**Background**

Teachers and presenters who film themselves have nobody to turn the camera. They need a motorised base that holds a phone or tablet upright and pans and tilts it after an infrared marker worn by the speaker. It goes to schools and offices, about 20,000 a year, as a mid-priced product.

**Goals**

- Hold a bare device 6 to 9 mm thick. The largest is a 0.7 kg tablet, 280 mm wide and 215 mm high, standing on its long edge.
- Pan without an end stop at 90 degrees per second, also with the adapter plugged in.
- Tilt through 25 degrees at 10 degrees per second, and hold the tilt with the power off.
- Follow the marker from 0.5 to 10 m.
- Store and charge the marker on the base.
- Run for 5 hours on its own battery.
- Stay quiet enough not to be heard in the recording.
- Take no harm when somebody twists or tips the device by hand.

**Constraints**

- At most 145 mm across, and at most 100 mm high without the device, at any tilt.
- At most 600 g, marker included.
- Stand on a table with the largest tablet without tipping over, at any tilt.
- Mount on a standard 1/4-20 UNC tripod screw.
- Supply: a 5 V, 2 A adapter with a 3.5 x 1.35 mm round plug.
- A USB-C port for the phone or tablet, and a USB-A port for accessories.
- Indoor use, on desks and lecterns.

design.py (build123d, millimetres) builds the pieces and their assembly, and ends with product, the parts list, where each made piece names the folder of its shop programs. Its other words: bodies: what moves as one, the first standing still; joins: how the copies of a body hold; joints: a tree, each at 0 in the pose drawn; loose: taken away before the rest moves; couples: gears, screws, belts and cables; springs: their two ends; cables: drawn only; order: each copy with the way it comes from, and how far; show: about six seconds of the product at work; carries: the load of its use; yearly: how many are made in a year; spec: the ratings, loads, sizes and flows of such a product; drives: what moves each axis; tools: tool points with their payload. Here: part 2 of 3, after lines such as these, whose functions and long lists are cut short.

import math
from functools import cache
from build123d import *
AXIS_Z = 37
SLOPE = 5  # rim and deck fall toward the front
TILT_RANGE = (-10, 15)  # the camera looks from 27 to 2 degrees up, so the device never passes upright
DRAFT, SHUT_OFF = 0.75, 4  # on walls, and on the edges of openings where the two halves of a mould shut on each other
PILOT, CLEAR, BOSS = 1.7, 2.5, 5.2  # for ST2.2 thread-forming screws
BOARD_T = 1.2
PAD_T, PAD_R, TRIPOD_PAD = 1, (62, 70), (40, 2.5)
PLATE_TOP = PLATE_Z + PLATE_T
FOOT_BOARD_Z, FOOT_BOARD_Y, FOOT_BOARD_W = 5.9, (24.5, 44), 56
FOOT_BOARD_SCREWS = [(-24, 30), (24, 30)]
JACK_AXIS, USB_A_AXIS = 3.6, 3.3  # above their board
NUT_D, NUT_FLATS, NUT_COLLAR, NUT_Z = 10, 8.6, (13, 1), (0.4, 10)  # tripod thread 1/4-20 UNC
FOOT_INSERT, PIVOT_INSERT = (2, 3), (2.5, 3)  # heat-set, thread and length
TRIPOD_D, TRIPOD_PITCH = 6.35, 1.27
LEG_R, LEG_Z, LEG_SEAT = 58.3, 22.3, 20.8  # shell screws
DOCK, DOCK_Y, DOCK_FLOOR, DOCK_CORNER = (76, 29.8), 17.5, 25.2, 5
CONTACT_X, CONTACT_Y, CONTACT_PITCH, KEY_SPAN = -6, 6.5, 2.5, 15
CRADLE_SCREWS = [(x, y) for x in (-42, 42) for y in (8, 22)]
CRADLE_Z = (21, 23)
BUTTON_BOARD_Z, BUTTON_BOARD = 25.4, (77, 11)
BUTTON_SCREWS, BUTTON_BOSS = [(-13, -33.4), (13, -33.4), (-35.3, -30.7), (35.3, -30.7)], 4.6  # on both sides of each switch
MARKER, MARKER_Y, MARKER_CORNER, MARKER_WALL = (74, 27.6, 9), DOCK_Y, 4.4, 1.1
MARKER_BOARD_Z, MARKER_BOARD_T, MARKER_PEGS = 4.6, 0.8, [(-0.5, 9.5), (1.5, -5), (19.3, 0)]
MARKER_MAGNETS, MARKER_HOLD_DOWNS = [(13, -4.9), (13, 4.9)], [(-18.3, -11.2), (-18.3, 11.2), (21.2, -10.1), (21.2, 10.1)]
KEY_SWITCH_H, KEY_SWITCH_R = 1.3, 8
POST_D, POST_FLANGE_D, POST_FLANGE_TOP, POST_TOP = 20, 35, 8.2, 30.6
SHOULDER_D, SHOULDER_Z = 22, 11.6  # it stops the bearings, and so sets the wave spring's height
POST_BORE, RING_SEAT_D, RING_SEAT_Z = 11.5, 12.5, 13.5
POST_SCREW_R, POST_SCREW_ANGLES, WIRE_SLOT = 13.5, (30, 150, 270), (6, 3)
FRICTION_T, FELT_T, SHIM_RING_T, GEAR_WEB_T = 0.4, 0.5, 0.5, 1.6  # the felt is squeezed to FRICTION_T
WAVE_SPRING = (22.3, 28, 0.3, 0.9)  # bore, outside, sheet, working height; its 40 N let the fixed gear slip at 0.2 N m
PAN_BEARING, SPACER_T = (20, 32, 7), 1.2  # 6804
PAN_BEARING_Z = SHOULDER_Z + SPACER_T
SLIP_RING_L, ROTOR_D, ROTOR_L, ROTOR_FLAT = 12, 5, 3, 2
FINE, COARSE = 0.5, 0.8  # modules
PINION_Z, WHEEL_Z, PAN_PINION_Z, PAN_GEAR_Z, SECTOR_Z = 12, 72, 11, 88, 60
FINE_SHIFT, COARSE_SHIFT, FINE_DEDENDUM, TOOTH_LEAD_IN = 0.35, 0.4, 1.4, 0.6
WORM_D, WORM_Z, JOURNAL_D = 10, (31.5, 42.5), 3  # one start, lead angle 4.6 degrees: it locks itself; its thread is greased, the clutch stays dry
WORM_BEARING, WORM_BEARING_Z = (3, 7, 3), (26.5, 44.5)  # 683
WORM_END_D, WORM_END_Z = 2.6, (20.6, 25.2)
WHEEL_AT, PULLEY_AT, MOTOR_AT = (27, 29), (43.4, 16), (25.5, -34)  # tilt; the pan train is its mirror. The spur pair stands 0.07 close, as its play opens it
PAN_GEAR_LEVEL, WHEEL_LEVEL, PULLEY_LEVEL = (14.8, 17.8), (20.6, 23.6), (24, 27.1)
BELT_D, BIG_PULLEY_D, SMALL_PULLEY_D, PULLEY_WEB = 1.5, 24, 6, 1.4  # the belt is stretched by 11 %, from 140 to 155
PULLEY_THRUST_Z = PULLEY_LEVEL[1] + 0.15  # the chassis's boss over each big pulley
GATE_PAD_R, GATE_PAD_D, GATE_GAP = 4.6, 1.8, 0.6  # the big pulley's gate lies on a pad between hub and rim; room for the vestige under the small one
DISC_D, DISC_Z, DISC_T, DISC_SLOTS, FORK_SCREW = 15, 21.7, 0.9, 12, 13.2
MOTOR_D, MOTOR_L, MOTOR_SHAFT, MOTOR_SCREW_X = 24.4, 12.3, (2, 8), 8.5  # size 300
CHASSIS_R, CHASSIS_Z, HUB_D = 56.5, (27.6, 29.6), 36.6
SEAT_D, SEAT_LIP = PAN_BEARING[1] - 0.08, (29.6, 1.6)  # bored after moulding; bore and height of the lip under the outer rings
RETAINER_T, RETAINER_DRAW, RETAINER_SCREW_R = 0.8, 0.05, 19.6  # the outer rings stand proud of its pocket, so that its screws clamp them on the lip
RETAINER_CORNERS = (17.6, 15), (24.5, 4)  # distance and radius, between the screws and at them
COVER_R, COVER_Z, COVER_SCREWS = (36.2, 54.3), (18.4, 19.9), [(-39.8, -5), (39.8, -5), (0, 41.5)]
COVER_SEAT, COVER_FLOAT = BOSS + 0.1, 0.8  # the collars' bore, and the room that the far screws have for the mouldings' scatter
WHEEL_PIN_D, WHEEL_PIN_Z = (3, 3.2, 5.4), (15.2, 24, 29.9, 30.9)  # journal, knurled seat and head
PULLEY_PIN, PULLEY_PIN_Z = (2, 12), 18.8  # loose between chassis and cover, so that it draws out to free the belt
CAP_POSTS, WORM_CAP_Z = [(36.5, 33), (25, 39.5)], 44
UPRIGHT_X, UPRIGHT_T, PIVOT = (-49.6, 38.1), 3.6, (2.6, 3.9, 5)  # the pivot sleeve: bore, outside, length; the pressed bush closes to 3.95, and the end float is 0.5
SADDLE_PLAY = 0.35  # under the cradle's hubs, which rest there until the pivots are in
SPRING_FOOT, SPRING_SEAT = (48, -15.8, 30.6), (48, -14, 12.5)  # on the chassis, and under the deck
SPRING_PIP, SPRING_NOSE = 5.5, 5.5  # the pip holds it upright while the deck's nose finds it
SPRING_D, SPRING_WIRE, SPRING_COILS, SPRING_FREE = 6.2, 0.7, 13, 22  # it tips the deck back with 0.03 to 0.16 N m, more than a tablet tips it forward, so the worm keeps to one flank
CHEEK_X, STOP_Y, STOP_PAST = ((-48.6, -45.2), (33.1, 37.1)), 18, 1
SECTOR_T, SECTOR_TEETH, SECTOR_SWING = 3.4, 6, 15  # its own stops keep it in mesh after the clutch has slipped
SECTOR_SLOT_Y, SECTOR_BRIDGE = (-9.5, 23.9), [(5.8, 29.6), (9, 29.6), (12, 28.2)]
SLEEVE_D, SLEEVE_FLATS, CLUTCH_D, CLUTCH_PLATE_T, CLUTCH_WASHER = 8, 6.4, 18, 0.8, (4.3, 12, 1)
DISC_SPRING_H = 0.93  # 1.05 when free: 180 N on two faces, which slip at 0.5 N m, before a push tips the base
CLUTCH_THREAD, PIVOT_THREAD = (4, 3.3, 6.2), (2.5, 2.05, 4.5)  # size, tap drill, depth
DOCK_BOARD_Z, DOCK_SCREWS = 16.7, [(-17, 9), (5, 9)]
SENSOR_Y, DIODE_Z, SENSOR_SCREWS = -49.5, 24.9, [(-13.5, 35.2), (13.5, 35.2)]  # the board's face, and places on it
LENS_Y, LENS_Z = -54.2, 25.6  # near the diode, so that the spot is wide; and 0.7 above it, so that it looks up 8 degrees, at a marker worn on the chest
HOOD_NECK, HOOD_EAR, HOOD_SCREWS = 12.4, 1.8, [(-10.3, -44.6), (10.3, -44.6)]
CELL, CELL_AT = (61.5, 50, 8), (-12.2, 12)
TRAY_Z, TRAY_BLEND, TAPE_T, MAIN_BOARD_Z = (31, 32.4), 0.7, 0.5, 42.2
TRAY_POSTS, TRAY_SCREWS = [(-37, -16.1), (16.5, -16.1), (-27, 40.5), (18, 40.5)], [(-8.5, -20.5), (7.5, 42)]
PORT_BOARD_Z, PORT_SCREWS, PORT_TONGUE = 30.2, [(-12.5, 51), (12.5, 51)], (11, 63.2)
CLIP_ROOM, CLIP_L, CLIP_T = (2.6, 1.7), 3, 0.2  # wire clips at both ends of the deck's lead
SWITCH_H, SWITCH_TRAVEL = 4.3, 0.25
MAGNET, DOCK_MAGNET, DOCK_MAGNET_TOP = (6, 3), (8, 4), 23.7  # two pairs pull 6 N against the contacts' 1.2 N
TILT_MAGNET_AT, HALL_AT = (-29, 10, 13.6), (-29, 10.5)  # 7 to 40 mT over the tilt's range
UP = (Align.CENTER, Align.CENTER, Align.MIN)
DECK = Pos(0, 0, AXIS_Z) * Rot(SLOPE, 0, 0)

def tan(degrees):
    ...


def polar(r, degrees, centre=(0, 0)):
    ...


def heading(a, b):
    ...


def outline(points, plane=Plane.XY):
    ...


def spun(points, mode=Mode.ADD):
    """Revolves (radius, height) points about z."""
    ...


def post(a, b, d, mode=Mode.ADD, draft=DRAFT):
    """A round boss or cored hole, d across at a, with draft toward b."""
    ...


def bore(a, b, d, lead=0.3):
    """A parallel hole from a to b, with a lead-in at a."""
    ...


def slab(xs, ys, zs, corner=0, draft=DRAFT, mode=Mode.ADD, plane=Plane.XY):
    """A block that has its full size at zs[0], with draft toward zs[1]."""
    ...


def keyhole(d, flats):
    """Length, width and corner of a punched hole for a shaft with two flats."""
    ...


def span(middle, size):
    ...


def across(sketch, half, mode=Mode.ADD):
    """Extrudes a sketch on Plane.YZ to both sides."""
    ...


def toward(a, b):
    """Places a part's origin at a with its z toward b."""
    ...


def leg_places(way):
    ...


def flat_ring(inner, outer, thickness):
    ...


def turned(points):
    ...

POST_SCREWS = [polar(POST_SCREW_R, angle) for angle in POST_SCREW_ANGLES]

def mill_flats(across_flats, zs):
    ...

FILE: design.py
def make_tripod_nut():
    """Its flats key it in the plate, and its collar is shut in between plate and post."""
    (low, top), r, thread, neck = NUT_Z, NUT_D / 2, TRIPOD_D / 2, NUT_FLATS / 2
    collar, back = NUT_COLLAR[0] / 2, PLATE_TOP + NUT_COLLAR[1]
    with BuildPart() as nut:
        spun([(thread, low), (r - 0.3, low), (r, low + 0.3), (r, PLATE_TOP), (collar, PLATE_TOP), (collar, back), (neck, back), (neck, top), (thread, top)])
        mill_flats(NUT_FLATS, (low, PLATE_TOP))
    return nut.part


TRIPOD_PAD_HOLES = [((0, 0), NUT_D + 0.6), *((p, 5.4) for p in POST_SCREWS)]


def make_tripod_pad():
    """It grips a tripod's head, which is drawn up against the nut's own face."""
    with BuildPart() as pad:
        with BuildSketch():
            Circle(TRIPOD_PAD[0] / 2)
            for place, d in TRIPOD_PAD_HOLES:
                with Locations(place):
                    Circle(d / 2, mode=Mode.SUBTRACT)
        extrude(amount=TRIPOD_PAD[1])
    return pad.part


CIRCLIP_Z = PAN_BEARING_Z + 2 * PAN_BEARING[2] + SPACER_T
COLLAR_SEAT = NUT_COLLAR[0] + 0.1, NUT_COLLAR[1] + 0.05


def make_post():
    r, shoulder, flange = POST_D / 2, SHOULDER_D / 2, POST_FLANGE_D / 2
    with BuildPart() as part:
        spun([(POST_BORE / 2, PLATE_TOP), (flange, PLATE_TOP), (flange, POST_FLANGE_TOP - 0.4), (flange - 0.4, POST_FLANGE_TOP),
              (shoulder, POST_FLANGE_TOP), (shoulder, SHOULDER_Z - 0.2), (shoulder - 0.2, SHOULDER_Z), (r, SHOULDER_Z),
              (r, CIRCLIP_Z), (r - 0.5, CIRCLIP_Z), (r - 0.5, CIRCLIP_Z + 1.3), (r, CIRCLIP_Z + 1.3), (r, POST_TOP - 0.4), (r - 0.4, POST_TOP),  # groove for DIN 471 20 x 1.2
              (RING_SEAT_D / 2 + 0.4, POST_TOP), (RING_SEAT_D / 2, POST_TOP - 0.4), (RING_SEAT_D / 2, RING_SEAT_Z), (POST_BORE / 2, RING_SEAT_Z)])
        bore((0, 0, PLATE_TOP), (0, 0, PLATE_TOP + COLLAR_SEAT[1]), COLLAR_SEAT[0])
        slab(span(0, WIRE_SLOT[0]), (0, flange + 1), (PLATE_TOP, PLATE_TOP + WIRE_SLOT[1]), 0, 0, Mode.SUBTRACT)
        for x, y in POST_SCREWS:
            bore((x, y, PLATE_TOP), (x, y, POST_FLANGE_TOP), 2.5, 0)
    return part.part


def make_pan_friction_washer():
    return flat_ring(SHOULDER_D + 0.3, 31, FELT_T)


def make_bearing_spacer():
    return flat_ring(POST_D + 0.15, 26, SPACER_T)


def make_outer_spacer():
    return flat_ring(28, PAN_BEARING[1] - 0.2, SPACER_T)


RETAINER_Z = CIRCLIP_Z - RETAINER_DRAW
RETAINER_SCREWS = [polar(RETAINER_SCREW_R, angle) for angle in (60, 180, 300)]
RETAINER_EDGE = [(*polar(RETAINER_CORNERS[k % 2][0], 60 * k), RETAINER_CORNERS[k % 2][1]) for k in range(6)]
RETAINER_HOLES = [((0, 0), SEAT_LIP[0]), *((p, CLEAR) for p in RETAINER_SCREWS)]


def retainer_outline(z, grow=0):
    with BuildSketch(Plane.XY.offset(z)) as edge:
        Polygon(*[(x, y) for x, y, _ in RETAINER_EDGE], align=None)
        for x, y, radius in RETAINER_EDGE:
            fillet(edge.vertices().sort_by_distance((x, y, 0))[0], radius)
        offset(amount=grow)
    return edge.sketch


def make_bearing_retainer():
    with BuildPart() as retainer:
        extrude(retainer_outline(0), RETAINER_T)
        for place, d in RETAINER_HOLES:
            bore((*place, 0), (*place, RETAINER_T), d, 0)
    return retainer.part


def teeth(module, count, shift=0.0, only=None, thin=0.08, addendum=1.0, dedendum=1.25):
    """Involute teeth of 20 degrees with one on +x; with only, a sector of so many teeth about +x."""
    pitch = module * count / 2
    base, root, tip = pitch * math.cos(math.radians(20)), pitch - module * (dedendum - shift), pitch + module * (addendum + shift)
    involute = lambda r: math.sqrt(max((r / base) ** 2 - 1, 0)) - math.acos(min(base / r, 1))
    half = lambda r: math.degrees((math.pi / 2 + 2 * shift * tan(20) - thin) / count + involute(pitch) - involute(r))
    foot, step = max(base, root), 360 / count
    flank = [foot, foot + 0.4 * (tip - foot), tip]
    angles = [step * (k - (only - 1) / 2) for k in range(only)] if only else [step * k for k in range(count)]
    edges = []
    for a in angles:
        for side in (-1, 1):
            edges.append(Edge.make_three_point_arc(*[polar(r, a + side * half(r)) for r in flank]))
            if foot > root:
                edges.append(Edge.make_line(polar(root, a + side * half(foot)), polar(foot, a + side * half(foot))))
        edges.append(Edge.make_line(polar(tip, a - half(tip)), polar(tip, a + half(tip))))
        if not only or a < angles[-1]:
            edges.append(Edge.make_line(polar(root, a + half(foot)), polar(root, a + step - half(foot))))
    if only:
        edges += [Edge.make_line(polar(root, side * (angles[-1] + half(foot))), (0, side * 3)) for side in (-1, 1)] + [Edge.make_line((0, -3), (0, 3))]
    return Face(Wire(edges))


def toothed(face, z0, z1):
    extrude(face.moved(Pos(0, 0, z0)), z1 - z0, dir=(0, 0, 1))


def chamfer_teeth(tip, z, way):
    """A lead-in on the ends of the teeth at z, which face up (1) or down (-1)."""
    spun([(tip - 2 * TOOTH_LEAD_IN, z), (tip + 2 * TOOTH_LEAD_IN, z), (tip + 2 * TOOTH_LEAD_IN, z - 2 * way * TOOTH_LEAD_IN)], Mode.SUBTRACT)


PAN_GEAR_FOOT = POST_FLANGE_TOP + FRICTION_T


def make_pan_gear():
    (z0, z1), foot, web = PAN_GEAR_LEVEL, PAN_GEAR_FOOT, GEAR_WEB_T
    with BuildPart() as gear:
        toothed(teeth(COARSE, PAN_GEAR_Z, -COARSE_SHIFT, thin=0.2), z0, z1)
        chamfer_teeth(COARSE * (PAN_GEAR_Z / 2 + 1 - COARSE_SHIFT), z1, 1)
        spun([(0, z0), (32.2, z0), (32, z1 - web), (21.1, z1 - web), (21, z1), (0, z1)], Mode.SUBTRACT)
        spun([(SHOULDER_D / 2 + 0.08, foot), (20.85, foot), (21.3, z1 - web), (21.3, z1), (19.5, z1), (19.2, foot + web), (SHOULDER_D / 2 + 0.08, foot + web)])
        rims = gear.edges().filter_by(GeomType.CIRCLE).filter_by(lambda e: e.is_closed and e.radius > SHOULDER_D / 2 + 1)
        level = lambda *heights: rims.filter_by(lambda e: any(abs(e.center().Z - z) < 0.01 for z in heights))
        inside, outside = level(foot + web, z1 - web), level(foot, z1)
        fillet(inside, web / 2)
        fillet(outside, 1.5 * web)
    return gear.part


def wheel_rim():
    z0, z1 = WHEEL_LEVEL
    toothed(teeth(FINE, WHEEL_Z, -FINE_SHIFT, thin=0.18, dedendum=FINE_DEDENDUM), z0, z1)
    spun([(3.2, z1), (3.3, z0 + 1.5), (15.4, z0 + 1.5), (15.5, z1)], Mode.SUBTRACT)


def make_pan_wheel():
    z0, z1 = WHEEL_LEVEL
    with BuildPart() as wheel:
        wheel_rim()
        toothed(teeth(COARSE, PAN_PINION_Z, COARSE_SHIFT, addendum=0.92), PAN_GEAR_LEVEL[0], z0)
        chamfer_teeth(COARSE * (PAN_PINION_Z / 2 + 1 + COARSE_SHIFT), PAN_GEAR_LEVEL[0], -1)
        post((0, 0, z1), (0, 0, z1 + 0.2), 5.4)
        bore((0, 0, z1 + 0.2), (0, 0, PAN_GEAR_LEVEL[0]), WHEEL_PIN_D[0] + 0.12)
    return wheel.part


def wheel_pin_outline():
    (journal, seat, head), (tip, step, neck, top) = [d / 2 for d in WHEEL_PIN_D], WHEEL_PIN_Z
    return [(0, tip), (journal - 0.3, tip), (journal, tip + 0.5), (journal, step), (seat, step + 0.3), (seat, neck - 0.2), (seat + 0.2, neck), (head, neck), (head, top - 0.3), (head - 0.3, top), (0, top)]


def make_wheel_pin():
    return turned(wheel_pin_outline())


def make_tilt_wheel():
    z0, z1 = WORM_END_Z
    with BuildPart() as wheel:
        wheel_rim()
        post((0, 0, WHEEL_LEVEL[1]), (0, 0, z1), 5.6)
        bore((0, 0, z1), (0, 0, z0), WORM_END_D - 0.08)
    return wheel.part


BELT_Z = sum(PULLEY_LEVEL) / 2


def grooved_rim(pitch_d):
    """A pulley's rim from below to above: a vee of 60 degrees for the round belt."""
    (z0, z1), r = PULLEY_LEVEL, pitch_d / 2
    floor, lip = r - BELT_D / 2 - 0.1, r + 0.1
    rise = lambda radius: (radius - r + BELT_D) * tan(30)
    return [(lip, z0), (lip, BELT_Z - rise(lip)), (floor, BELT_Z - rise(floor)), (floor, BELT_Z + rise(floor)), (lip, BELT_Z + rise(lip)), (lip, z1)]


def make_pulley_pinion():
    z0, z1 = PULLEY_LEVEL
    with BuildPart() as pulley:
        spun([(0, z0), *grooved_rim(BIG_PULLEY_D), (9.9, z1), (9.8, z0 + PULLEY_WEB), (2.5, z0 + PULLEY_WEB), (2.4, z1), (0, z1)])
        post((GATE_PAD_R, 0, z0 + PULLEY_WEB), (GATE_PAD_R, 0, z1), GATE_PAD_D)
        toothed(teeth(FINE, PINION_Z, FINE_SHIFT, dedendum=FINE_DEDENDUM), COVER_Z[1] + 0.3, z0)
        bore((0, 0, z1), (0, 0, COVER_Z[1]), PULLEY_PIN[0] + 0.12)
    return pulley.part


MOTOR_BORE = MOTOR_SHAFT[0] - 0.03  # reamed


def make_motor_pulley(stock=0):
    z0, z1 = PULLEY_LEVEL
    with BuildPart() as pulley:
        spun([(0, z0), *grooved_rim(SMALL_PULLEY_D), (0, z1)])
        bore((0, 0, z1), (0, 0, z0), MOTOR_BORE - 2 * stock, 0.2 + stock)
    return pulley.part


def make_encoder_disc(stock=0):
    with BuildPart() as disc:
        with BuildSketch(Plane.XY.offset(DISC_Z)):
            Circle(DISC_D / 2)
            with PolarLocations(DISC_D / 2, DISC_SLOTS):
                Rectangle(5, 1.6, mode=Mode.SUBTRACT)
        extrude(amount=DISC_T)
        post((0, 0, DISC_Z + DISC_T), (0, 0, PULLEY_LEVEL[0] - GATE_GAP), 4.6)
        bore((0, 0, PULLEY_LEVEL[0] - GATE_GAP), (0, 0, DISC_Z), MOTOR_BORE - 2 * stock, 0.2 + stock)
    return disc.part


# ---------------------------------------------------------------- tilt joint

WORM_LEAD, WORM_TIP, WORM_ROOT, WORM_FLAT = math.pi * COARSE, WORM_D / 2 + COARSE, WORM_D / 2 - 1.25 * COARSE, 0.6
SECTOR_ANGLE = -SLOPE - sum(TILT_RANGE) / 2
WORM_GAP_Z = AXIS_Z + COARSE * SECTOR_Z / 2 * math.radians(SLOPE + SECTOR_ANGLE + 180 / SECTOR_Z)  # a gap on the worm's +x side


def worm_outline():
    """Radius and height from the lower end to the upper."""
    (z0, z1), (low, high), j, e = WORM_Z, WORM_BEARING_Z, JOURNAL_D / 2, WORM_END_D / 2
    seat, top, collar = low + WORM_BEARING[2], high + WORM_BEARING[2], 2.1
    return [(e - 0.3, WORM_END_Z[0]), (e, WORM_END_Z[0] + 0.3), (e, WORM_END_Z[1]), (j, WORM_END_Z[1] + 0.4), (j, seat), (collar, seat), (collar, z0), (WORM_ROOT - 0.2, z0),
            (WORM_TIP, z0 + 1), (WORM_TIP, z1 - 1), (WORM_ROOT - 0.2, z1), (collar, z1), (collar, high), (j, high), (j, top - 0.3), (j - 0.3, top)]


def make_worm():
    points, out = worm_outline(), WORM_TIP + 0.15
    mouth = WORM_FLAT / 2 + (out - WORM_ROOT) * tan(20)
    with BuildPart() as turn:
        sweep(outline([(WORM_ROOT, -WORM_FLAT / 2), (out, -mouth), (out, mouth), (WORM_ROOT, WORM_FLAT / 2)], Plane.XZ), Edge.make_helix(WORM_LEAD, WORM_LEAD, WORM_D / 2), is_frenet=True)
    with BuildPart() as worm:
        add(Rot(0, 0, 100) * turned([(0, points[0][1]), *points, (0, points[-1][1])]))
        for k in range(-3, 3):
            add(Pos(0, 0, WORM_GAP_Z + k * WORM_LEAD) * turn.part, mode=Mode.SUBTRACT)
    return worm.part


def make_sector():
    with BuildPart() as sector:
        toothed(teeth(COARSE, SECTOR_Z, only=SECTOR_TEETH, thin=0.17), 0, SECTOR_T)
        Cylinder(CLUTCH_D / 2, SECTOR_T, align=UP)
        land = CHASSIS_Z[1] - AXIS_Z  # the tail lands on the chassis one way, the arm on the bridge the other
        extrude(outline([(-14.5, land), (-4, land), (-4, 2), (-14.5, land + 4)], Plane.XY.rotated((0, 0, -SECTOR_SWING))), SECTOR_T, dir=(0, 0, 1))
        for z, way in ((0, 1), (SECTOR_T, -1)):
            slab((10.5, 20.6), span(0, 5.6), (z, z + way * 1), 1.5, 5, Mode.SUBTRACT)
        bore((0, 0, SECTOR_T), (0, 0, 0), SLEEVE_D + 0.15)
    return sector.part


SECTOR_X = span(WHEEL_AT[0], SECTOR_T)
SLEEVE_FLANGE, SLEEVE_FLATS_END, CLUTCH_PLATE_X = SECTOR_X[1], SECTOR_X[0] + 0.4, SECTOR_X[0] - CLUTCH_PLATE_T
DISC_SPRING_X = CLUTCH_PLATE_X - DISC_SPRING_H
SLEEVE_END = DISC_SPRING_X + 0.15  # short of the washer, so that the screw sets the slip torque; thread lock then fixes it


def sleeve_outline():
    """Radius and x, from the screw's end to the end that is pressed into the cradle."""
    r, (cheek, end) = SLEEVE_D / 2, CHEEK_X[1]
    return [(r - 0.1, SLEEVE_END), (r, SLEEVE_END + 0.1), (r, SLEEVE_FLANGE), (CLUTCH_D / 2, SLEEVE_FLANGE), (CLUTCH_D / 2, SLEEVE_FLANGE + 1.5), (r + 1.5, SLEEVE_FLANGE + 1.5),
            (r + 1.5, cheek - 0.03), (r + 0.04, cheek - 0.03), (r + 0.04, end - 0.4), (r - 0.36, end)]


def make_clutch_sleeve():
    points, (size, core, depth), (small, drill, reach) = sleeve_outline(), CLUTCH_THREAD, PIVOT_THREAD
    end, tapped = points[-1][1], SLEEVE_END + depth
    with BuildPart() as sleeve:
        spun([(size / 2, SLEEVE_END), *points, (small / 2, end), (small / 2, end - reach), (drill / 2, end - reach),
              (drill / 2, tapped + 1.1 + (core - drill) / 2 * tan(31)), (core / 2, tapped + 1.1), (core / 2, tapped), (size / 2, tapped)])
        mill_flats(SLEEVE_FLATS, (SLEEVE_END, SLEEVE_FLATS_END))
    return sleeve.part


def make_clutch_plate():
    """Keyed to the sleeve, so that a slip never turns the spring or its screw."""
    with BuildPart() as plate:
        with BuildSketch():
            Circle(CLUTCH_D / 2)
            RectangleRounded(*keyhole(SLEEVE_D, SLEEVE_FLATS), mode=Mode.SUBTRACT)
        extrude(amount=CLUTCH_PLATE_T)
    return plate.part


def pivot_outline():
    _, d, length = PIVOT
    return [(d / 2 - 0.15, 0), (d / 2, 0.3), (d / 2, length)]


def make_pivot_sleeve():
    hole, _, length = PIVOT
    return turned([(hole / 2, 0), *pivot_outline(), (hole / 2, length)])


def landing(y, tilt, z=CHASSIS_Z[1]):
    """The point at y under the deck that comes down to the height z at that tilt."""
    a = math.radians(SLOPE + tilt)
    return y, (z - AXIS_Z - y * math.sin(a)) / math.cos(a)


CRADLE_Y, CRADLE_HUB = (-2, 29.5), 6.3
CHEEK_TOP = [(-STOP_Y - 1.5, 2), (-6, 13), (CRADLE_Y[0], CRADLE_Z[0])]


def make_cradle():
    z0, z1 = CRADLE_Z
    front, rear = landing(-STOP_Y, TILT_RANGE[1] + STOP_PAST), landing(STOP_Y, TILT_RANGE[0] - STOP_PAST)
    hub = [polar(CRADLE_HUB, a) for a in (-60, -80, -100, -120)]
    cheeks = ([(14, z0 + 0.5), (CRADLE_HUB, -1), polar(CRADLE_HUB, -35), *hub, polar(CRADLE_HUB, -145), (-CRADLE_HUB, -1), tuple(0.1 * a + 0.9 * b for a, b in zip(*CHEEK_TOP[:2]))],
              [(22, z0 + 0.5), (STOP_Y + 1, rear[1] + 1), rear, *hub, front, (-STOP_Y - 1, front[1] + 1), CHEEK_TOP[0]])
    with BuildPart() as cradle:
        extrude(outline([(CHEEK_X[0][0] - 0.3, CRADLE_Y[0]), (46, CRADLE_Y[0]), (46, 23), (42, CRADLE_Y[1]), (-42, CRADLE_Y[1]), (CHEEK_X[0][0] - 0.3, 19)], Plane.XY.offset(z0)), z1 - z0, dir=(0, 0, 1))
        for xs, edge in zip(CHEEK_X, cheeks):
            with BuildPart(mode=Mode.PRIVATE) as cheek:
                across(outline([*edge, *CHEEK_TOP[1:], (CRADLE_Y[0], z0 + 0.5)], Plane.YZ), 60)
                slab((xs[0] - z1 * tan(0.55), xs[1] + z1 * tan(0.55)), (-40, 40), (z1, -10), 0, 0.55, Mode.INTERSECT)
            add(cheek.part)
        for y in (CRADLE_Y[0] + 0.9, CRADLE_Y[1] - 0.9):  # stiffening ribs
            slab((-38.5 if y > 0 else CHEEK_X[0][1] - 1, CHEEK_X[1][0] + 1), span(y, 1.4), (z0 + 0.5, z0 - 2.6 + 1.4 * (y > 0)))
        for x, y in DOCK_SCREWS:
            post((x, y, z0 + 0.5), (x, y, DOCK_BOARD_Z + BOARD_T), BOSS)
            bore((x, y, DOCK_BOARD_Z + BOARD_T), (x, y, z1), PILOT)
        x, y, z = TILT_MAGNET_AT
        post((x, y, z0 + 0.5), (x, y, z - 0.9), MAGNET[0] + 2.8)
        post((x, y, z1), (x, y, z), MAGNET[0] + 0.3, Mode.SUBTRACT, 0.55)
        slab(span(CONTACT_X, 11), span(CONTACT_Y, 3), (z0 - 1, z1 + 1), 1, 0, Mode.SUBTRACT)
        slab(span(DOCK_MAGNETS[0][0], DOCK_MAGNET[0] + 0.8), span(MARKER_Y, math.dist(*DOCK_MAGNETS) + DOCK_MAGNET[0] + 0.8), (z0 - 1, z1 + 1), 4, 0, Mode.SUBTRACT)
        for x, y in CRADLE_SCREWS:
            bore((x, y, z1), (x, y, z0), CLEAR, 0.2)
        bore((CHEEK_X[0][0] - 0.1, 0, 0), (CHEEK_X[0][1] + 1, 0, 0), PIVOT_INSERT[0] + 1, 0)
        bore((CHEEK_X[1][1] + 0.1, 0, 0), (CHEEK_X[1][0] - 1, 0, 0), SLEEVE_D, 0)
    return cradle.part


DOCK_MAGNETS = [(x, y + MARKER_Y) for x, y in MARKER_MAGNETS]

SPRING_ENDS = Vector(SPRING_FOOT), (DECK * Pos(SPRING_SEAT)).position
SPRING_L = round((SPRING_ENDS[1] - SPRING_ENDS[0]).length - 0.25, 1)


def make_tilt_spring():
    return flat_ring(SPRING_D - 2 * SPRING_WIRE, SPRING_D, SPRING_L)


HOOD_Y, HOOD_STEP = (SENSOR_Y - 3.2, SENSOR_Y - 1.6), SENSOR_Y - 2.2


def make_sensor_hood():
    seat, faces = CHASSIS_Z[1], (-HOOD_Y[1], -HOOD_Y[0])
    with BuildPart() as hood:
        slab(span(0, 2 * SENSOR_SCREWS[1][0] + BOSS + 1), (seat, SENSOR_SCREWS[1][1] + BOSS / 2 + 0.7), faces, 1, 0, plane=Plane.XZ)
        slab(span(0, HOOD_NECK), (DIODE_Z - 4.55, seat + 2), faces, 2, 0, plane=Plane.XZ)
        for x, y in HOOD_SCREWS:
            slab(span(x, 5.6), (seat, seat + HOOD_EAR + 0.05), (faces[0] + 0.5, -y - 3), 0, 0.5, plane=Plane.XZ)
            bore((x, y, seat + HOOD_EAR + 1), (x, y, seat), CLEAR, 0)
        post((0, HOOD_Y[1] - 0.5, LENS_Z), (0, LENS_Y - 2.2, LENS_Z), 8.4)
        post((0, HOOD_Y[1] - 0.5, DIODE_Z), (0, SENSOR_Y, DIODE_Z), 8.8)
        bore((0, SENSOR_Y, DIODE_Z), (0, HOOD_STEP, DIODE_Z), 6.8, 0)
        post((0, LENS_Y, LENS_Z), (0, HOOD_STEP, LENS_Z), 5.3, Mode.SUBTRACT)
        bore((0, LENS_Y - 2.2, LENS_Z), (0, LENS_Y, LENS_Z), 6.1, 0.2)
        for x, z in SENSOR_SCREWS:
            post((x, HOOD_Y[1] - 0.5, z), (x, SENSOR_Y, z), BOSS)
            post((x, HOOD_Y[1] - 0.5, z), (x, SENSOR_Y - 6, z), BOSS)
            post((x, SENSOR_Y, z), (x, SENSOR_Y - 6, z), PILOT + 0.05, Mode.SUBTRACT, 0.55)
    return hood.part


# ---------------------------------------------------------------- chassis

def mirrored(place, side):
    return side * place[0], place[1]


LEGS = leg_places(-1) + leg_places(1)
FORKS = [(side * MOTOR_AT[0], MOTOR_AT[1] - FORK_SCREW) for side in (-1, 1)]
MOTOR_SCREWS = [(side * MOTOR_AT[0] + k * MOTOR_SCREW_X, MOTOR_AT[1]) for side in (-1, 1) for k in (-1, 1)]
WIRE_HOLES, WIRE_HOLE_D, FORK_Z = [(-15, -23), (15, -23)], 6, 24.6  # the encoders' plugs pass the holes
HUB_MIDDLE = PAN_BEARING_Z + PAN_BEARING[2]


def form_all(forms, mode=Mode.ADD):
    """Adds or cuts many small features in one go; each is (function, its arguments)."""
    solids = []
    for feature, *sizes in forms:
        with BuildPart() as one:
            feature(*sizes)
        solids.append(one.part)
    add(solids, mode=mode)


def pin(a, b, d, lead=0.3, draft=0):
    """The steel of a hole from a to b, with a lead-in at a."""
    length = (Vector(b) - Vector(a)).length
    mouth = [(d / 2 + lead, 0), (d / 2, lead)] if lead else [(d / 2, 0)]
    add(toward(a, b) * turned([(0, 0), *mouth, (d / 2 - length * tan(draft), length), (0, length)]))


def make_chassis(stock=0):
    (z0, z1), mid, pin_top = CHASSIS_Z, sum(CHASSIS_Z) / 2, PULLEY_PIN_Z + PULLEY_PIN[1] + 0.2
    pan_pin, pulleys = mirrored(WHEEL_AT, -1), [mirrored(PULLEY_AT, s) for s in (-1, 1)]
    upright = lambda place, z, d: (post, (*place, mid), (*place, z), d)
    drilled = lambda place, start, end, *size: (pin, (*place, start), (*place, end), *size)
    with BuildPart() as chassis:
        with BuildSketch(Plane.XY.offset(z0)):
            Circle(CHASSIS_R)
            with Locations(*LEGS):
                Circle(BOSS / 2 + 0.2)
            with Locations((0, SENSOR_Y - 6)):
                RectangleRounded(HOOD_NECK + 0.3, 16, 0.8, mode=Mode.SUBTRACT)  # locates the sensor's neck
            with Locations((WHEEL_AT[0], sum(SECTOR_SLOT_Y) / 2)):
                RectangleRounded(10, SECTOR_SLOT_Y[1] - SECTOR_SLOT_Y[0], 1, mode=Mode.SUBTRACT)  # the sector swings here
        extrude(amount=z1 - z0)
        extrude(outline([*SECTOR_BRIDGE, (SECTOR_BRIDGE[-1][0], z0), (SECTOR_BRIDGE[0][0], z0)], Plane.YZ.offset(WHEEL_AT[0] - 5)), 10, dir=(1, 0, 0))
        extrude(retainer_outline(mid, 0.15 + z1 - z0), mid - RETAINER_Z + z1 - z0, dir=(0, 0, -1))  # the plate is sunk round the hub
        form_all([upright((0, 0), PAN_BEARING_Z - SEAT_LIP[1], HUB_D), upright(pan_pin, WHEEL_LEVEL[1] + 0.35, 6.6), upright(WHEEL_AT, WORM_END_Z[1] + 0.2, 9.9),
                  *(upright(p, PULLEY_THRUST_Z, 5) for p in pulleys), *(upright(p, LEG_Z, BOSS) for p in LEGS), *(upright(p, COVER_Z[1], BOSS + 0.2) for p in COVER_SCREWS),
                  *(upright(p, FORK_Z, BOSS) for p in FORKS), *(upright(p, 24.4, BOSS) for p in TRAY_SCREWS + PORT_SCREWS + HOOD_SCREWS + RETAINER_SCREWS),
                  (slab, span(0, 1.4), (HUB_D / 2 - 1, COVER_SCREWS[2][1] - 1.5), (mid, 21.5)), (slab, span(0, 1.4), (-28.5, 1 - HUB_D / 2), (mid, 22))])
        form_all([upright(pan_pin, WHEEL_PIN_Z[2], 6.6), *(upright(p, pin_top + 1, 4.6) for p in pulleys), *(upright(p, TRAY_Z[0], BOSS) for p in TRAY_SCREWS),
                  *(upright(p, PORT_BOARD_Z, BOSS) for p in PORT_SCREWS), *(upright(p, z1 + 2, PILOT - 0.35) for p in TRAY_POSTS[1:3]), upright(SPRING_FOOT[:2], SPRING_FOOT[2], SPRING_D + 0.6),
                  (post, SPRING_FOOT, (*SPRING_FOOT[:2], SPRING_FOOT[2] + SPRING_PIP), SPRING_D - 2 * SPRING_WIRE - 0.1, Mode.ADD, 9),
                  *((slab, xs, span(0, 4), (mid, AXIS_Z - CRADLE_HUB - SADDLE_PLAY)) for xs in CHEEK_X),  # saddles, and a stop behind the left one; the worm is the right one's
                  (slab, (UPRIGHT_X[0] - 1, CHEEK_X[0][1] - 0.4), span(CRADLE_HUB + SADDLE_PLAY + 0.9, 1.8), (mid, AXIS_Z - 2.2)),
                  *(upright(p, WORM_CAP_Z, BOSS + 0.4) for p in CAP_POSTS), *(upright(p, WORM_CAP_Z + 1, 4.3) for p in CAP_POSTS),
                  (slab, (0, math.dist(*CAP_POSTS)), span(0, 1.6), (mid, WORM_CAP_Z - 1), 0, DRAFT, Mode.ADD, Plane(origin=CAP_POSTS[0], x_dir=polar(1, heading(*CAP_POSTS)), z_dir=(0, 0, 1))),
                  (slab, (-44, 1 - RETAINER_CORNERS[1][0]), span(0, 1.4), (mid, TRAY_Z[0] - 0.2))])
        for x in UPRIGHT_X:
            out = math.copysign(1, x)
            with BuildPart(mode=Mode.PRIVATE) as lug:
                across(outline([(-16, mid), (-15.9, z1 + 2), (-7, z1 + 4), (-5.5, AXIS_Z + 3), (-2.5, AXIS_Z + 5.6), (2.5, AXIS_Z + 5.6), (5.5, AXIS_Z + 3), (7, z1 + 4), (12.9, z1 + 2), (13, mid)], Plane.YZ), 60)
                slab(sorted((x - out * 0.08, x + out * (UPRIGHT_T + 0.08))), (-30, 30), (mid, AXIS_Z + 7), 0, 0.55, Mode.INTERSECT)
            add(lug.part)
        extrude(retainer_outline(RETAINER_Z, 0.15), z1 - RETAINER_Z, mode=Mode.SUBTRACT)
        seat, worm_seat = (SEAT_D - 2 * stock, 0.4 + stock, DRAFT if stock else 0), WORM_BEARING_Z[0]
        form_all([drilled((0, 0), RETAINER_Z, PAN_BEARING_Z, *seat), drilled((0, 0), PAN_BEARING_Z - SEAT_LIP[1], z1, SEAT_LIP[0]),
                  *(drilled(p, RETAINER_Z, 24, PILOT) for p in RETAINER_SCREWS), *(drilled(p, z1, 24, PILOT) for p in HOOD_SCREWS),
                  drilled(WHEEL_AT, z1, worm_seat, WORM_BEARING[1] - 0.04), drilled(WHEEL_AT, z1, 24, 5.8, 0), drilled(pan_pin, WHEEL_PIN_Z[2], 23, WHEEL_PIN_D[1] - 0.03),
                  *(drilled(p, PULLEY_THRUST_Z, pin_top, PULLEY_PIN[0] + 0.1) for p in pulleys),
                  *(drilled(mirrored(MOTOR_AT, s), z1, z0, 6.1) for s in (-1, 1)), *(drilled(p, z1, z0, 2.3, 0) for p in MOTOR_SCREWS), *(drilled(p, z1, 25, WIRE_HOLE_D) for p in WIRE_HOLES),
                  *(drilled(p, LEG_Z, z1, PILOT) for p in LEGS), *(drilled(p, COVER_Z[1], z0 - 0.4, PILOT) for p in COVER_SCREWS), *(drilled(p, FORK_Z, z1, PILOT) for p in FORKS),
                  *(drilled(p, TRAY_Z[0], 24, PILOT) for p in TRAY_SCREWS), *(drilled(p, PORT_BOARD_Z, 24, PILOT) for p in PORT_SCREWS), *(drilled(p, WORM_CAP_Z + 1, WORM_CAP_Z - 7, PILOT) for p in CAP_POSTS),
                  *((pin, (x - math.copysign(0.1, x), 0, AXIS_Z), (x + math.copysign(UPRIGHT_T + 1, x), 0, AXIS_Z), FLANGED_BUSH_OD - 0.05, 0) for x in UPRIGHT_X)], Mode.SUBTRACT)
    return chassis.part


def make_gear_cover():
    """Its bore passes the fixed gear: with the foot off, it comes away and the belts can be changed."""
    (z0, z1), pan_pin, (left, right, rear) = COVER_Z, mirrored(WHEEL_AT, -1), COVER_SCREWS
    collar = z1 + 0.9
    with BuildPart() as cover:
        spun([(0, z0), (COVER_R[1], z0), (COVER_R[1], z1), (0, z1)])
        post((*pan_pin, z0 + 0.5), (*pan_pin, WHEEL_LEVEL[0] - 0.15), 14.6)  # thrust ring for the pan wheel
        bore((*pan_pin, z0), (*pan_pin, WHEEL_LEVEL[0]), 12, 0)
        for side in (-1, 1):
            place = mirrored(PULLEY_AT, side)
            post((*place, z1 + 0.15), (*place, PULLEY_PIN_Z - 0.9), 4.4)
            bore((*place, z1 + 0.15), (*place, PULLEY_PIN_Z - 0.05), PULLEY_PIN[0] + 0.1)
        post((*rear, z0 + 0.5), (*rear, collar), BOSS + 2)  # a round collar locates it on the chassis
        bore((*rear, collar), (*rear, z1), COVER_SEAT, 0.2)
        bore((*rear, z0), (*rear, z1), CLEAR, 0)
        along = Plane(origin=left, x_dir=polar(1, heading(left, rear)), z_dir=(0, 0, 1))  # and a slotted one, which points at it, clocks it
        for d, zs, draft, mode in ((BOSS + 2, (z0 + 0.5, collar), DRAFT, Mode.ADD), (COVER_SEAT, (z1, collar), 0, Mode.SUBTRACT),
                                   (COVER_SEAT, (collar - 0.2, collar), -45, Mode.SUBTRACT), (CLEAR, (z0, z1), 0, Mode.SUBTRACT)):
            with BuildSketch(along.offset(zs[0])):
                SlotCenterToCenter(COVER_FLOAT, d)
            extrude(amount=zs[1] - zs[0], taper=draft, mode=mode)
        bore((*right, z0), (*right, z1), CLEAR + COVER_FLOAT / 2, 0)  # the third screw only clamps
        bore((0, 0, z0 - 1), (0, 0, z1 + 2), 2 * COVER_R[0], 0)
    return cover.part


def make_worm_cap():
    z0, seat = WORM_CAP_Z, WORM_BEARING_Z[1] + WORM_BEARING[2]
    with BuildPart() as cap:
        with BuildSketch(Plane.XY.offset(z0)):
            with Locations(WHEEL_AT):
                Circle(4.9)
            with Locations(*CAP_POSTS):
                Circle(3.3)
            Polygon(WHEEL_AT, *CAP_POSTS, align=None)
            for place in CAP_POSTS:
                with Locations(Location(((WHEEL_AT[0] + place[0]) / 2, (WHEEL_AT[1] + place[1]) / 2), heading(WHEEL_AT, place))):
                    Rectangle(math.dist(WHEEL_AT, place), 5.6)
        extrude(amount=2.2)
        post((*WHEEL_AT, z0 + 1), (*WHEEL_AT, seat + 1.2), 9.6)
        bore((*WHEEL_AT, z0), (*WHEEL_AT, seat), WORM_BEARING[1] - 0.04)
        bore((*WHEEL_AT, seat), (*WHEEL_AT, seat + 2), 5.8, 0)
        for place in CAP_POSTS:
            bore((*place, z0), (*place, z0 + 1.1), 4, 0.2)
            bore((*place, z0), (*place, z0 + 3), CLEAR, 0)
    return cap.part


RIBBON_ANGLE = 105


def make_cell_tray():
    (z0, z1), mid = TRAY_Z, sum(TRAY_Z) / 2
    (x0, x1), (y0, y1) = span(CELL_AT[0], CELL[0] + 1), span(CELL_AT[1], CELL[1] + 1)
    rotor = RING_SEAT_Z + SLIP_RING_L
    with BuildPart() as tray:
        with BuildSketch(Plane.XY.offset(z0)):
            Polygon((x0 - 1.1, y0 - 1.4), (x1 + 1.1, y0 - 1.4), (x1 + 1.1, y1 + 1.4), (x0 + 7, y1 + 1.4), (x0 - 1.1, y1 - 7), align=None)
            for x, y in TRAY_POSTS + TRAY_SCREWS:
                with Locations((x, y + math.copysign(4, -y))):
                    SlotCenterToCenter(8, BOSS + 1.8, rotation=90)
            with Locations((-27, 3), (-27, 23), (8, 22)):
                RectangleRounded(13, 12, 2, mode=Mode.SUBTRACT)
            with Locations((-PULLEY_AT[0] - 1, PULLEY_AT[1])):
                RectangleRounded(7.4, 5.4, 2, mode=Mode.SUBTRACT)
        extrude(amount=z1 - z0)
        with BuildPart(mode=Mode.PRIVATE) as posts:  # the same floor with its posts and hub, whose roots are rounded as the walls' are
            add(tray.part)
            form_all([(post, (0, 0, mid), (0, 0, rotor + 0.4), 8.2), *((post, (*p, mid), (*p, z), BOSS) for p in TRAY_POSTS for z in (MAIN_BOARD_Z, CHASSIS_Z[1]))])
            fillet(posts.edges().filter_by(lambda e: e.is_closed and abs(e.center().Z - mid) < z1 - z0), TRAY_BLEND)
        high = z1 + 6
        form_all([(slab, (-33, 12.5), (y0 - 1.3, y0), (mid, high)), (slab, (-30, -18), (y1, y1 + 1.3), (mid, high)), (slab, (-7, 3), (y1, y1 + 1.3), (mid, high)),
                  (slab, (x0 - 1, x0), (-8, 12), (mid, high)), (slab, (x1, x1 + 1), (-8, 32), (mid, high + 1.5))])
        at_wall = lambda p: abs(p.Z - z1) < 0.01 and min(abs(p.X - x0), abs(p.X - x1), abs(p.Y - y0), abs(p.Y - y1)) < 0.02
        fillet(tray.edges().filter_by(lambda e: at_wall(e @ 0) and at_wall(e @ 1) and e.length > 5), TRAY_BLEND)
        add(posts.part)
        form_all([(pin, (0, 0, rotor + 0.4), (0, 0, z1), ROTOR_D + 0.2), (post, (0, 0, z1), (0, 0, rotor + ROTOR_L), ROTOR_D + 0.5),
                  *((post, (*p, MAIN_BOARD_Z), (*p, CHASSIS_Z[1]), PILOT + 0.05, Mode.ADD, 0.55) for p in TRAY_POSTS), *((pin, (*p, z0), (*p, z1), CLEAR, 0) for p in TRAY_SCREWS),
                  (slab, (0, 35), span(0, 4), (rotor + ROTOR_L, z1 + 1), 0, -1, Mode.ADD, Plane.XY.rotated((0, 0, RIBBON_ANGLE))),  # channel for the slip ring's wires
                  (slab, (0, 6), span(0, 2.2), (rotor, z0), 0, -1, Mode.ADD, Plane.XY.rotated((0, 0, RIBBON_ANGLE))),  # the hub is slit, so that they are laid in with their plug on
                  (slab, (34, 46), span(0, 4.3), (z0 - 1, z1 + 1), 0, 0, Mode.ADD, Plane.XY.rotated((0, 0, RIBBON_ANGLE)))], Mode.SUBTRACT)
        slab(span(0, 4), (-3.2, -ROTOR_FLAT - 0.1), (rotor + 0.8, rotor + ROTOR_L - 0.4), 0, 0)  # drives the slip ring by its flat
    return tray.part


TAPE, TAPE_AT = (36, 8), (-4, -8)


def make_cell_tape():
    with BuildPart() as tape:
        with BuildSketch():
            RectangleRounded(*TAPE, 1)
        extrude(amount=TAPE_T)
    return tape.part


# ---------------------------------------------------------------- boards

BOARD_HOLE = 2.4
(BX0, BX1), (BY0, BY1) = span(0, BUTTON_BOARD[0]), span(BUTTON_SCREWS[0][1], BUTTON_BOARD[1])
PX0, PX1 = span(0, PORT_TONGUE[0])
BOARDS = {  # outline, holes, their diameter, thickness
    "main": ([(-40, -19.1), (-34, -19.1), (-34, -11.5), (13.5, -11.5), (13.5, -19.1), (19.5, -19.1), (19.5, 35), (21, 37), (21, 44), (-16, 44), (-16, 50.5), (-26, 50.5), (-31, 43), (-40, 33)], TRAY_POSTS, BOARD_HOLE, BOARD_T),
    "foot": ([(-FOOT_BOARD_W / 2, FOOT_BOARD_Y[0]), (FOOT_BOARD_W / 2, FOOT_BOARD_Y[0]), (FOOT_BOARD_W / 2, 35), (13, FOOT_BOARD_Y[1]), (-13, FOOT_BOARD_Y[1]), (-FOOT_BOARD_W / 2, 35)], FOOT_BOARD_SCREWS, BOARD_HOLE, BOARD_T),
    "port": ([(-23.5, 46), (23.5, 46), (23.5, 55), (PX1, 59), (PX1, PORT_TONGUE[1]), (PX0, PORT_TONGUE[1]), (PX0, 59), (-23.5, 55)], PORT_SCREWS, BOARD_HOLE, BOARD_T),
    "button": ([(BX0 + 5.5, BY0), (BX1 - 5.5, BY0), (BX1, BY0 + 5.5), (BX1, BY1), (BX0, BY1), (BX0, BY0 + 5.5)], BUTTON_SCREWS, BOARD_HOLE, BOARD_T),
    "dock": ([(-20.5, 3.5), (8.5, 3.5), (8.5, 18), (1.5, 18), (1.5, 26), (-6.5, 26), (-6.5, 18), (-20.5, 18)], DOCK_SCREWS, BOARD_HOLE, BOARD_T),
    "sensor": ([(-6, 20.6), (6, 20.6), (6, 32), (19, 32), (19, 47), (-19, 47), (-19, 32), (-6, 32)], SENSOR_SCREWS, BOARD_HOLE, BOARD_T),
    "marker": ([(-19.5, -12.4), (0, -12.4), (0, -11.2), (33.5, -11.2), (33.5, 11.2), (18.5, 11.2), (17.3, 12.4), (-19.5, 12.4)], MARKER_PEGS, 1.5, MARKER_BOARD_T)}


def bare_board(name):
    edge, holes, d, thickness = BOARDS[name]
    with BuildPart() as board:
        with BuildSketch() as flat:
            Polygon(*edge, align=None)
            fillet(flat.vertices(), 0.5)
            with Locations(*holes):
                Circle(d / 2, mode=Mode.SUBTRACT)
        extrude(amount=thickness)
    return board.part


def make_main_board():
    return bare_board("main")


def make_foot_board():
    return bare_board("foot")


def make_port_board():
    return bare_board("port")


def make_button_board():
    return bare_board("button")


def make_dock_board():
    return bare_board("dock")


def make_sensor_board():
    return bare_board("sensor")


def make_marker_board():
    return bare_board("marker")


# ---------------------------------------------------------------- bought parts

def brick(xs, ys, zs, corner=0, mode=Mode.ADD, plane=Plane.XY):
    slab(xs, ys, zs, corner, 0, mode, plane)


@cache
def make_screw(d, length, tapping=True):
    head, high = {2.2: (4.2, 1.83), 2: (4, 1.6), 2.5: (5, 2.1)}[d]
    point = [(0.2, -length), (d / 2, 1.76 - length)] if tapping else [(0.38 * d, -length), (d / 2, 0.12 * d - length)]
    with BuildPart() as screw:
        spun([(0, -length), *point, (d / 2, 0), (head / 2, 0), (head / 2, 0.5 * high), (0.32 * head, high), (0, high)])
        for turn in (0, 90):
            brick(span(0, 0.5 * head), span(0, 0.5), (0.35 * high, high), 0, Mode.SUBTRACT, Plane.XY.rotated((0, 0, turn)))
    return screw.part


def make_button_screw(d, length):
    """ISO 7380"""
    head, high, key = {2.5: (2.35, 1.4, 1.5), 4: (3.8, 2.2, 2.5)}[d]
    with BuildPart() as screw:
        spun([(0, -length), (0.38 * d, -length), (d / 2, 0.12 * d - length), (d / 2, 0), (head, 0), (head, 0.15 * high), (0.91 * head, 0.4 * high), (0.68 * head, 0.77 * high), (0.41 * head, high), (0, high)])
        with BuildSketch(Plane.XY.offset(high)):
            RegularPolygon(key / 2, 6, major_radius=False)
        extrude(amount=-0.6 * high, mode=Mode.SUBTRACT)
    return screw.part


def make_insert(thread, length):
    return turned([(thread / 2, 0), (thread / 2 + 0.5, 0), (thread / 2 + 0.5, -length), (thread / 2, -length)])


def make_dowel(d, length):
    return turned([(0, 0), (0.4 * d, 0), (d / 2, 0.1 * d), (d / 2, length - 0.1 * d), (0.4 * d, length), (0, length)])


def make_inner_ring(size):
    d, outside, width = size
    return flat_ring(d, d + 0.32 * (outside - d), width)


def make_outer_ring(size):
    d, outside, width = size
    shield, race = (d + 0.32 * (outside - d)) / 2 + 0.05, (outside - 0.32 * (outside - d)) / 2
    return turned([(shield, 0.3), (race, 0.3), (race, 0), (outside / 2, 0), (outside / 2, width), (race, width), (race, width - 0.3), (shield, width - 0.3)])


def make_circlip(groove, thickness, lug, back, gap):
    inner = groove / 2
    with BuildPart() as ring:
        with BuildSketch():
            with Locations((0, 0.2 * back)):
                Circle(inner + 0.8 * back)
            with Locations((0, -0.6 * inner)):
                Rectangle(gap + 1.6 * lug, inner + lug, align=(Align.CENTER, Align.MAX))
            Circle(inner + lug, mode=Mode.INTERSECT)
            Circle(inner, mode=Mode.SUBTRACT)
            Rectangle(gap, inner + 2 * lug, align=(Align.CENTER, Align.MAX), mode=Mode.SUBTRACT)
            with Locations(*[(s * (gap / 2 + 0.4 * lug), -inner - 0.3 * lug) for s in (-1, 1)]):
                Circle(0.19 * lug, mode=Mode.SUBTRACT)
        extrude(amount=thickness)
    return ring.part


WAVE_Z = PAN_GEAR_FOOT + GEAR_WEB_T + SHIM_RING_T


def make_wave_spring():
    *sizes, sheet, high = WAVE_SPRING
    wave = (high - sheet) / 2
    rims = [Edge.make_spline([(*polar(d / 2, a), wave + wave * math.cos(math.radians(3 * a))) for a in range(0, 360, 10)], periodic=True) for d in sizes]
    with BuildPart() as washer:
        extrude(Face.make_surface_from_curves(*rims), amount=sheet, dir=(0, 0, 1))
    return washer.part


def make_disc_spring():
    cone = DISC_SPRING_H - 0.6
    return turned([(4.1, 0), (8, cone), (8, DISC_SPRING_H), (4.1, 0.6)])


FLANGED_BUSH_BORE = 4  # shaft diameter
FLANGED_BUSH_OD = 5.5  # housing bore
FLANGED_BUSH_L = 4  # length in all, flange included
FLANGED_BUSH_FLANGE = 9.5  # flange diameter
FLANGED_BUSH_T = 0.75  # flange thickness
FLANGED_BUSH_CH = 0.5  # length of the lead-in outside


def make_flanged_bush_bush():
    with BuildPart() as bush:
        with Locations((0, 0, FLANGED_BUSH_T - FLANGED_BUSH_L)):
            Cylinder(FLANGED_BUSH_OD / 2, FLANGED_BUSH_L, align=(Align.CENTER, Align.CENTER, Align.MIN))
        chamfer(bush.edges().filter_by(GeomType.CIRCLE).sort_by(Axis.Z)[0], FLANGED_BUSH_CH, FLANGED_BUSH_CH * math.tan(math.radians(30)), reference=bush.faces().filter_by(GeomType.CYLINDER)[0])
        Cylinder(FLANGED_BUSH_FLANGE / 2, FLANGED_BUSH_T, align=(Align.CENTER, Align.CENTER, Align.MIN))
        Cylinder(FLANGED_BUSH_BORE / 2, 3 * FLANGED_BUSH_L, mode=Mode.SUBTRACT)
        rims = bush.edges().filter_by(GeomType.CIRCLE)
        chamfer(rims.group_by(Axis.Z)[-1].sort_by(SortBy.RADIUS)[0], 0.3 * FLANGED_BUSH_T)
        fillet(rims.group_by(Axis.Z)[-1].sort_by(SortBy.RADIUS)[-1], 0.2 * FLANGED_BUSH_T)
    return bush.part


def make_motor():
    r = MOTOR_D / 2
    with BuildPart() as motor:
        spun([(1.02, 1.2), (3, 1.2), (3, 0), (r - 0.8, 0), (r, -0.8), (r, 2.5 - MOTOR_L), (r - 0.5, 2.5 - MOTOR_L), (r - 0.5, -MOTOR_L), (3, -MOTOR_L), (3, -MOTOR_L - 1.25), (0, -MOTOR_L - 1.25), (0, -2.2), (1.02, -2.2)])
        for side in (-1, 1):
            brick(span(side * 8, 0.4), span(0, 2.4), (-MOTOR_L, -MOTOR_L - 2.5))
            bore((side * MOTOR_SCREW_X, 0, 0), (side * MOTOR_SCREW_X, 0, -3), 2, 0)
    return motor.part


def make_motor_shaft():
    r, length = MOTOR_SHAFT[0] / 2, MOTOR_SHAFT[1]
    return turned([(0, -2.1), (r, -2.1), (r, length - 0.2), (r - 0.2, length), (0, length)])


def make_belt():
    centres, r1, r2 = math.dist(MOTOR_AT, PULLEY_AT), SMALL_PULLEY_D / 2, BIG_PULLEY_D / 2
    lean = math.degrees(math.asin((r2 - r1) / centres))
    small, big = [[polar(r, s * (90 + lean), (x, 0)) for s in (1, -1)] for r, x in ((r1, 0), (r2, centres))]
    with BuildPart() as belt:
        with BuildLine() as middle:
            Line(small[0], big[0])
            ThreePointArc(big[0], (centres + r2, 0), big[1])
            Line(big[1], small[1])
            ThreePointArc(small[1], (-r1, 0), small[0])
        with BuildSketch(Plane(origin=small[0], z_dir=polar(1, lean))):
            Circle(BELT_D / 2)
        sweep(path=middle.wire())
    return belt.part


def make_optical_fork():
    """About the motor's axis, on its -y side."""
    with BuildPart() as fork:
        brick(span(0, 5), (-10.8, -4.8), (DISC_Z - 1.6, FORK_Z))
        brick(span(0, 6), (-8.2, 0), (DISC_Z - 0.5, DISC_Z + DISC_T + 0.5), 0, Mode.SUBTRACT)
        brick(span(0, 5), (-FORK_SCREW - 2.5, -10), (FORK_Z - 1.8, FORK_Z))
        bore((0, -FORK_SCREW, FORK_Z), (0, -FORK_SCREW, FORK_Z - 2), CLEAR, 0)
    return fork.part


def make_slip_ring():
    r = RING_SEAT_D / 2 - 0.02
    return turned([(0, 0), (r - 0.3, 0), (r, 0.3), (r, SLIP_RING_L), (ROTOR_D / 2 + 0.05, SLIP_RING_L), (ROTOR_D / 2 + 0.05, 2), (0, 2)])


def make_slip_ring_rotor():
    r, top = ROTOR_D / 2, SLIP_RING_L + ROTOR_L
    with BuildPart() as rotor:
        spun([(0, 2.05), (r, 2.05), (r, top - 0.3), (r - 0.3, top), (0, top)])
        brick(span(0, ROTOR_D), (-ROTOR_D, -ROTOR_FLAT), (SLIP_RING_L + 0.3, top), 0, Mode.SUBTRACT)
    return rotor.part


def make_pouch_cell(length, width, thickness):
    with BuildPart() as cell:
        brick(span(0, width), (0, thickness), (-length / 2, length / 2 - 4.5), 0.3 * thickness, plane=Plane.YZ)
        brick((length / 2 - 4.5, length / 2), span(0, width - 1.5), span(thickness / 2, min(thickness - 0.3, 3.6)))  # protection board under tape
    return cell.part


SIDE_PLUG, TOP_PLUG, CELL_PLUG = (0, -4.6, 1.5), (0, 0.45, 6.2), (0, -6.6, 2.8)  # where the wires leave


@cache
def make_side_plug(ways):
    """JST SH, side entry, socket and keyed plug; the wires leave toward -y."""
    with BuildPart() as plug:
        brick(span(0, ways + 2), (-2.55, 1.7), (0, 2.95))
        brick(span(0, ways + 1), (SIDE_PLUG[1], -2.55), (0.3, 2.7))
    return plug.part


def make_top_plug(ways):
    """JST SH, top entry."""
    with BuildPart() as plug:
        brick(span(0, ways + 2), span(TOP_PLUG[1], 2.9), (0, 4.25))
        brick(span(0, ways + 1), span(TOP_PLUG[1], 2.4), (4.25, TOP_PLUG[2]))
    return plug.part


def make_cell_plug():
    """JST PH, three ways, side entry."""
    with BuildPart() as plug:
        brick(span(0, 9.9), (-4.4, 3.2), (0, 5.5))
        brick(span(0, 7.8), (CELL_PLUG[1], -4.4), (0.6, 5))
    return plug.part


def make_wire_clip():
    """A sprung C of strip; the wires snap in from +x."""
    wide, high = CLIP_ROOM
    with BuildPart() as clip:
        brick(span(0, wide + 2 * CLIP_T), (0, high + 2 * CLIP_T), span(0, CLIP_L), 0.3 + CLIP_T, plane=Plane.XZ)
        brick(span(0, wide), (CLIP_T, high + CLIP_T), span(0, CLIP_L), 0.3, Mode.SUBTRACT, Plane.XZ)
        brick((0, wide), span(0, CLIP_L), (CLIP_T, CLIP_T + 0.4), 0, Mode.SUBTRACT)
    return clip.part


def usb_socket(width, high, depth, axis, corner, tongue):
    """Its mouth lies at y = 0 and opens toward +y."""
    with BuildPart() as socket:
        brick(span(0, width), span(axis, high), (0, depth), corner, plane=Plane.XZ)
        brick(span(0, width - 0.6), span(axis, high - 0.6), (0, 0.7 * depth), max(corner - 0.3, 0), Mode.SUBTRACT, Plane.XZ)
        brick(span(0, width - 2.2), (-0.7 * depth, -0.8), tongue)
        brick(span(0, width - 3.2), (-depth, -0.6 * depth), (0, axis - high / 2 + 0.2))
    return socket.part


def make_usb_a_socket():
    return usb_socket(13.1, 5.7, 13.6, USB_A_AXIS, 0.5, (USB_A_AXIS + 0.2, USB_A_AXIS + 2))


def make_usb_c_socket():
    return usb_socket(8.9, 3.2, 7.3, 1.6, 1.5, span(1.6, 0.7))


def make_power_socket():
    with BuildPart() as socket:
        brick(span(0, 6.4), (-11.5, 0), (0, 6.5))
        bore((0, 0, JACK_AXIS), (0, -8.5, JACK_AXIS), 3.9, 0)
        post((0, -8.6, JACK_AXIS), (0, -1.2, JACK_AXIS), 1.3, draft=0.1)
    return socket.part


def make_switch():
    with BuildPart() as body:
        brick(span(0, 6), span(0, 6), (0, 3.5))
        for y in (-2.25, 2.25):
            brick(span(0, 9), span(y, 0.7), (0, 0.3))
        bore((0, 0, 3.5), (0, 0, 2.7 - SWITCH_TRAVEL), 3.7, 0)
    return body.part


def make_switch_stem():
    return turned([(0, 2.7), (1.75, 2.7), (1.75, SWITCH_H - 0.15), (1.6, SWITCH_H), (0, SWITCH_H)])


def make_key_switch():
    with BuildPart() as switch:
        brick(span(0, 3.9), span(0, 2.9), (0, KEY_SWITCH_H - 0.4))
        Cylinder(0.8, KEY_SWITCH_H, align=UP)
    return switch.part


SIDE_SWITCH_Y = -9.2


def make_side_switch():
    with BuildPart() as switch:
        brick(span(0, 4.6), (-1.4, 1), (-1.3, 0))
        brick(span(0, 2), (-MARKER[1] / 2 + MARKER_WALL + 1 - SIDE_SWITCH_Y, 0), (-1.1, -0.2))
    return switch.part


CONTACT_GAP = 0.6


def make_spring_pin():
    length = DOCK_FLOOR + CONTACT_GAP - DOCK_BOARD_Z - BOARD_T
    return turned([(0, 0), (0.9, 0), (0.9, 0.5), (0.75, 0.5), (0.75, 5), (0.45, 5), (0.45, length - 0.25), (0.2, length), (0, length)])


def make_contact_pin():
    length = MARKER_BOARD_Z - CONTACT_GAP
    return turned([(0, 0), (0.6, 0), (0.6, length - 0.4), (0.75, length - 0.4), (0.75, length), (0, length)])


def make_magnet(d, high):
    r = d / 2
    return turned([(0, 0), (r - 0.15, 0), (r, 0.2), (r, high - 0.2), (r - 0.15, high), (0, high)])


def make_lens():
    with BuildPart() as lens:
        with BuildSketch(Plane.XZ):
            with BuildLine():
                Polyline((0, 2.46), (0, 0), (3, 0), (3, 1.5))
                TangentArc((0, 2.46), (3, 1.5), tangent=(1, 0))
            make_face()
        revolve(axis=Axis.Z)
    return lens.part


def make_photodiode():
    with BuildPart() as diode:
        brick(span(0, 4.4), span(0, 4.4), (0, 1.2), 0.3)
    return diode.part


def make_microphone():
    return turned([(0, 0), (2, 0), (2, 1.3), (1.8, 1.5), (1.3, 1.5), (1.3, 1.7), (0, 1.7)])


# ---------------------------------------------------------------- assembly

def meshed(mate_at, mate_turn, mate_teeth, at, count):
    """The turn that sets a gear's teeth into the gaps of its mate."""
    line = heading(mate_at, at)
    return line + 180 - (0.5 - (line - mate_turn) * mate_teeth / 360) * 360 / count


def on_pivot(x):
    return DECK * Plane.YZ.offset(x).location


FLIP, BACK = Rot(180, 0, 0), Rot(0, 0, 180)
MOTORS, PULLEYS, WHEELS = ([mirrored(place, side) for side in (-1, 1)] for place in (MOTOR_AT, PULLEY_AT, WHEEL_AT))
WHEEL_TURNS = meshed((0, 0), 0, PAN_GEAR_Z, WHEELS[0], PAN_PINION_Z), 0
PULLEY_TURNS = [meshed(wheel, turn, WHEEL_Z, pulley, PINION_Z) for wheel, turn, pulley in zip(WHEELS, WHEEL_TURNS, PULLEYS)]
PAN_BEARINGS = PAN_BEARING_Z, HUB_MIDDLE + SPACER_T
PIVOT_ENDS = [DECK * toward((x, 0, 0), (2 * x, 0, 0)) for x in (CHEEK_X[0][0], CHEEK_X[1][1])]
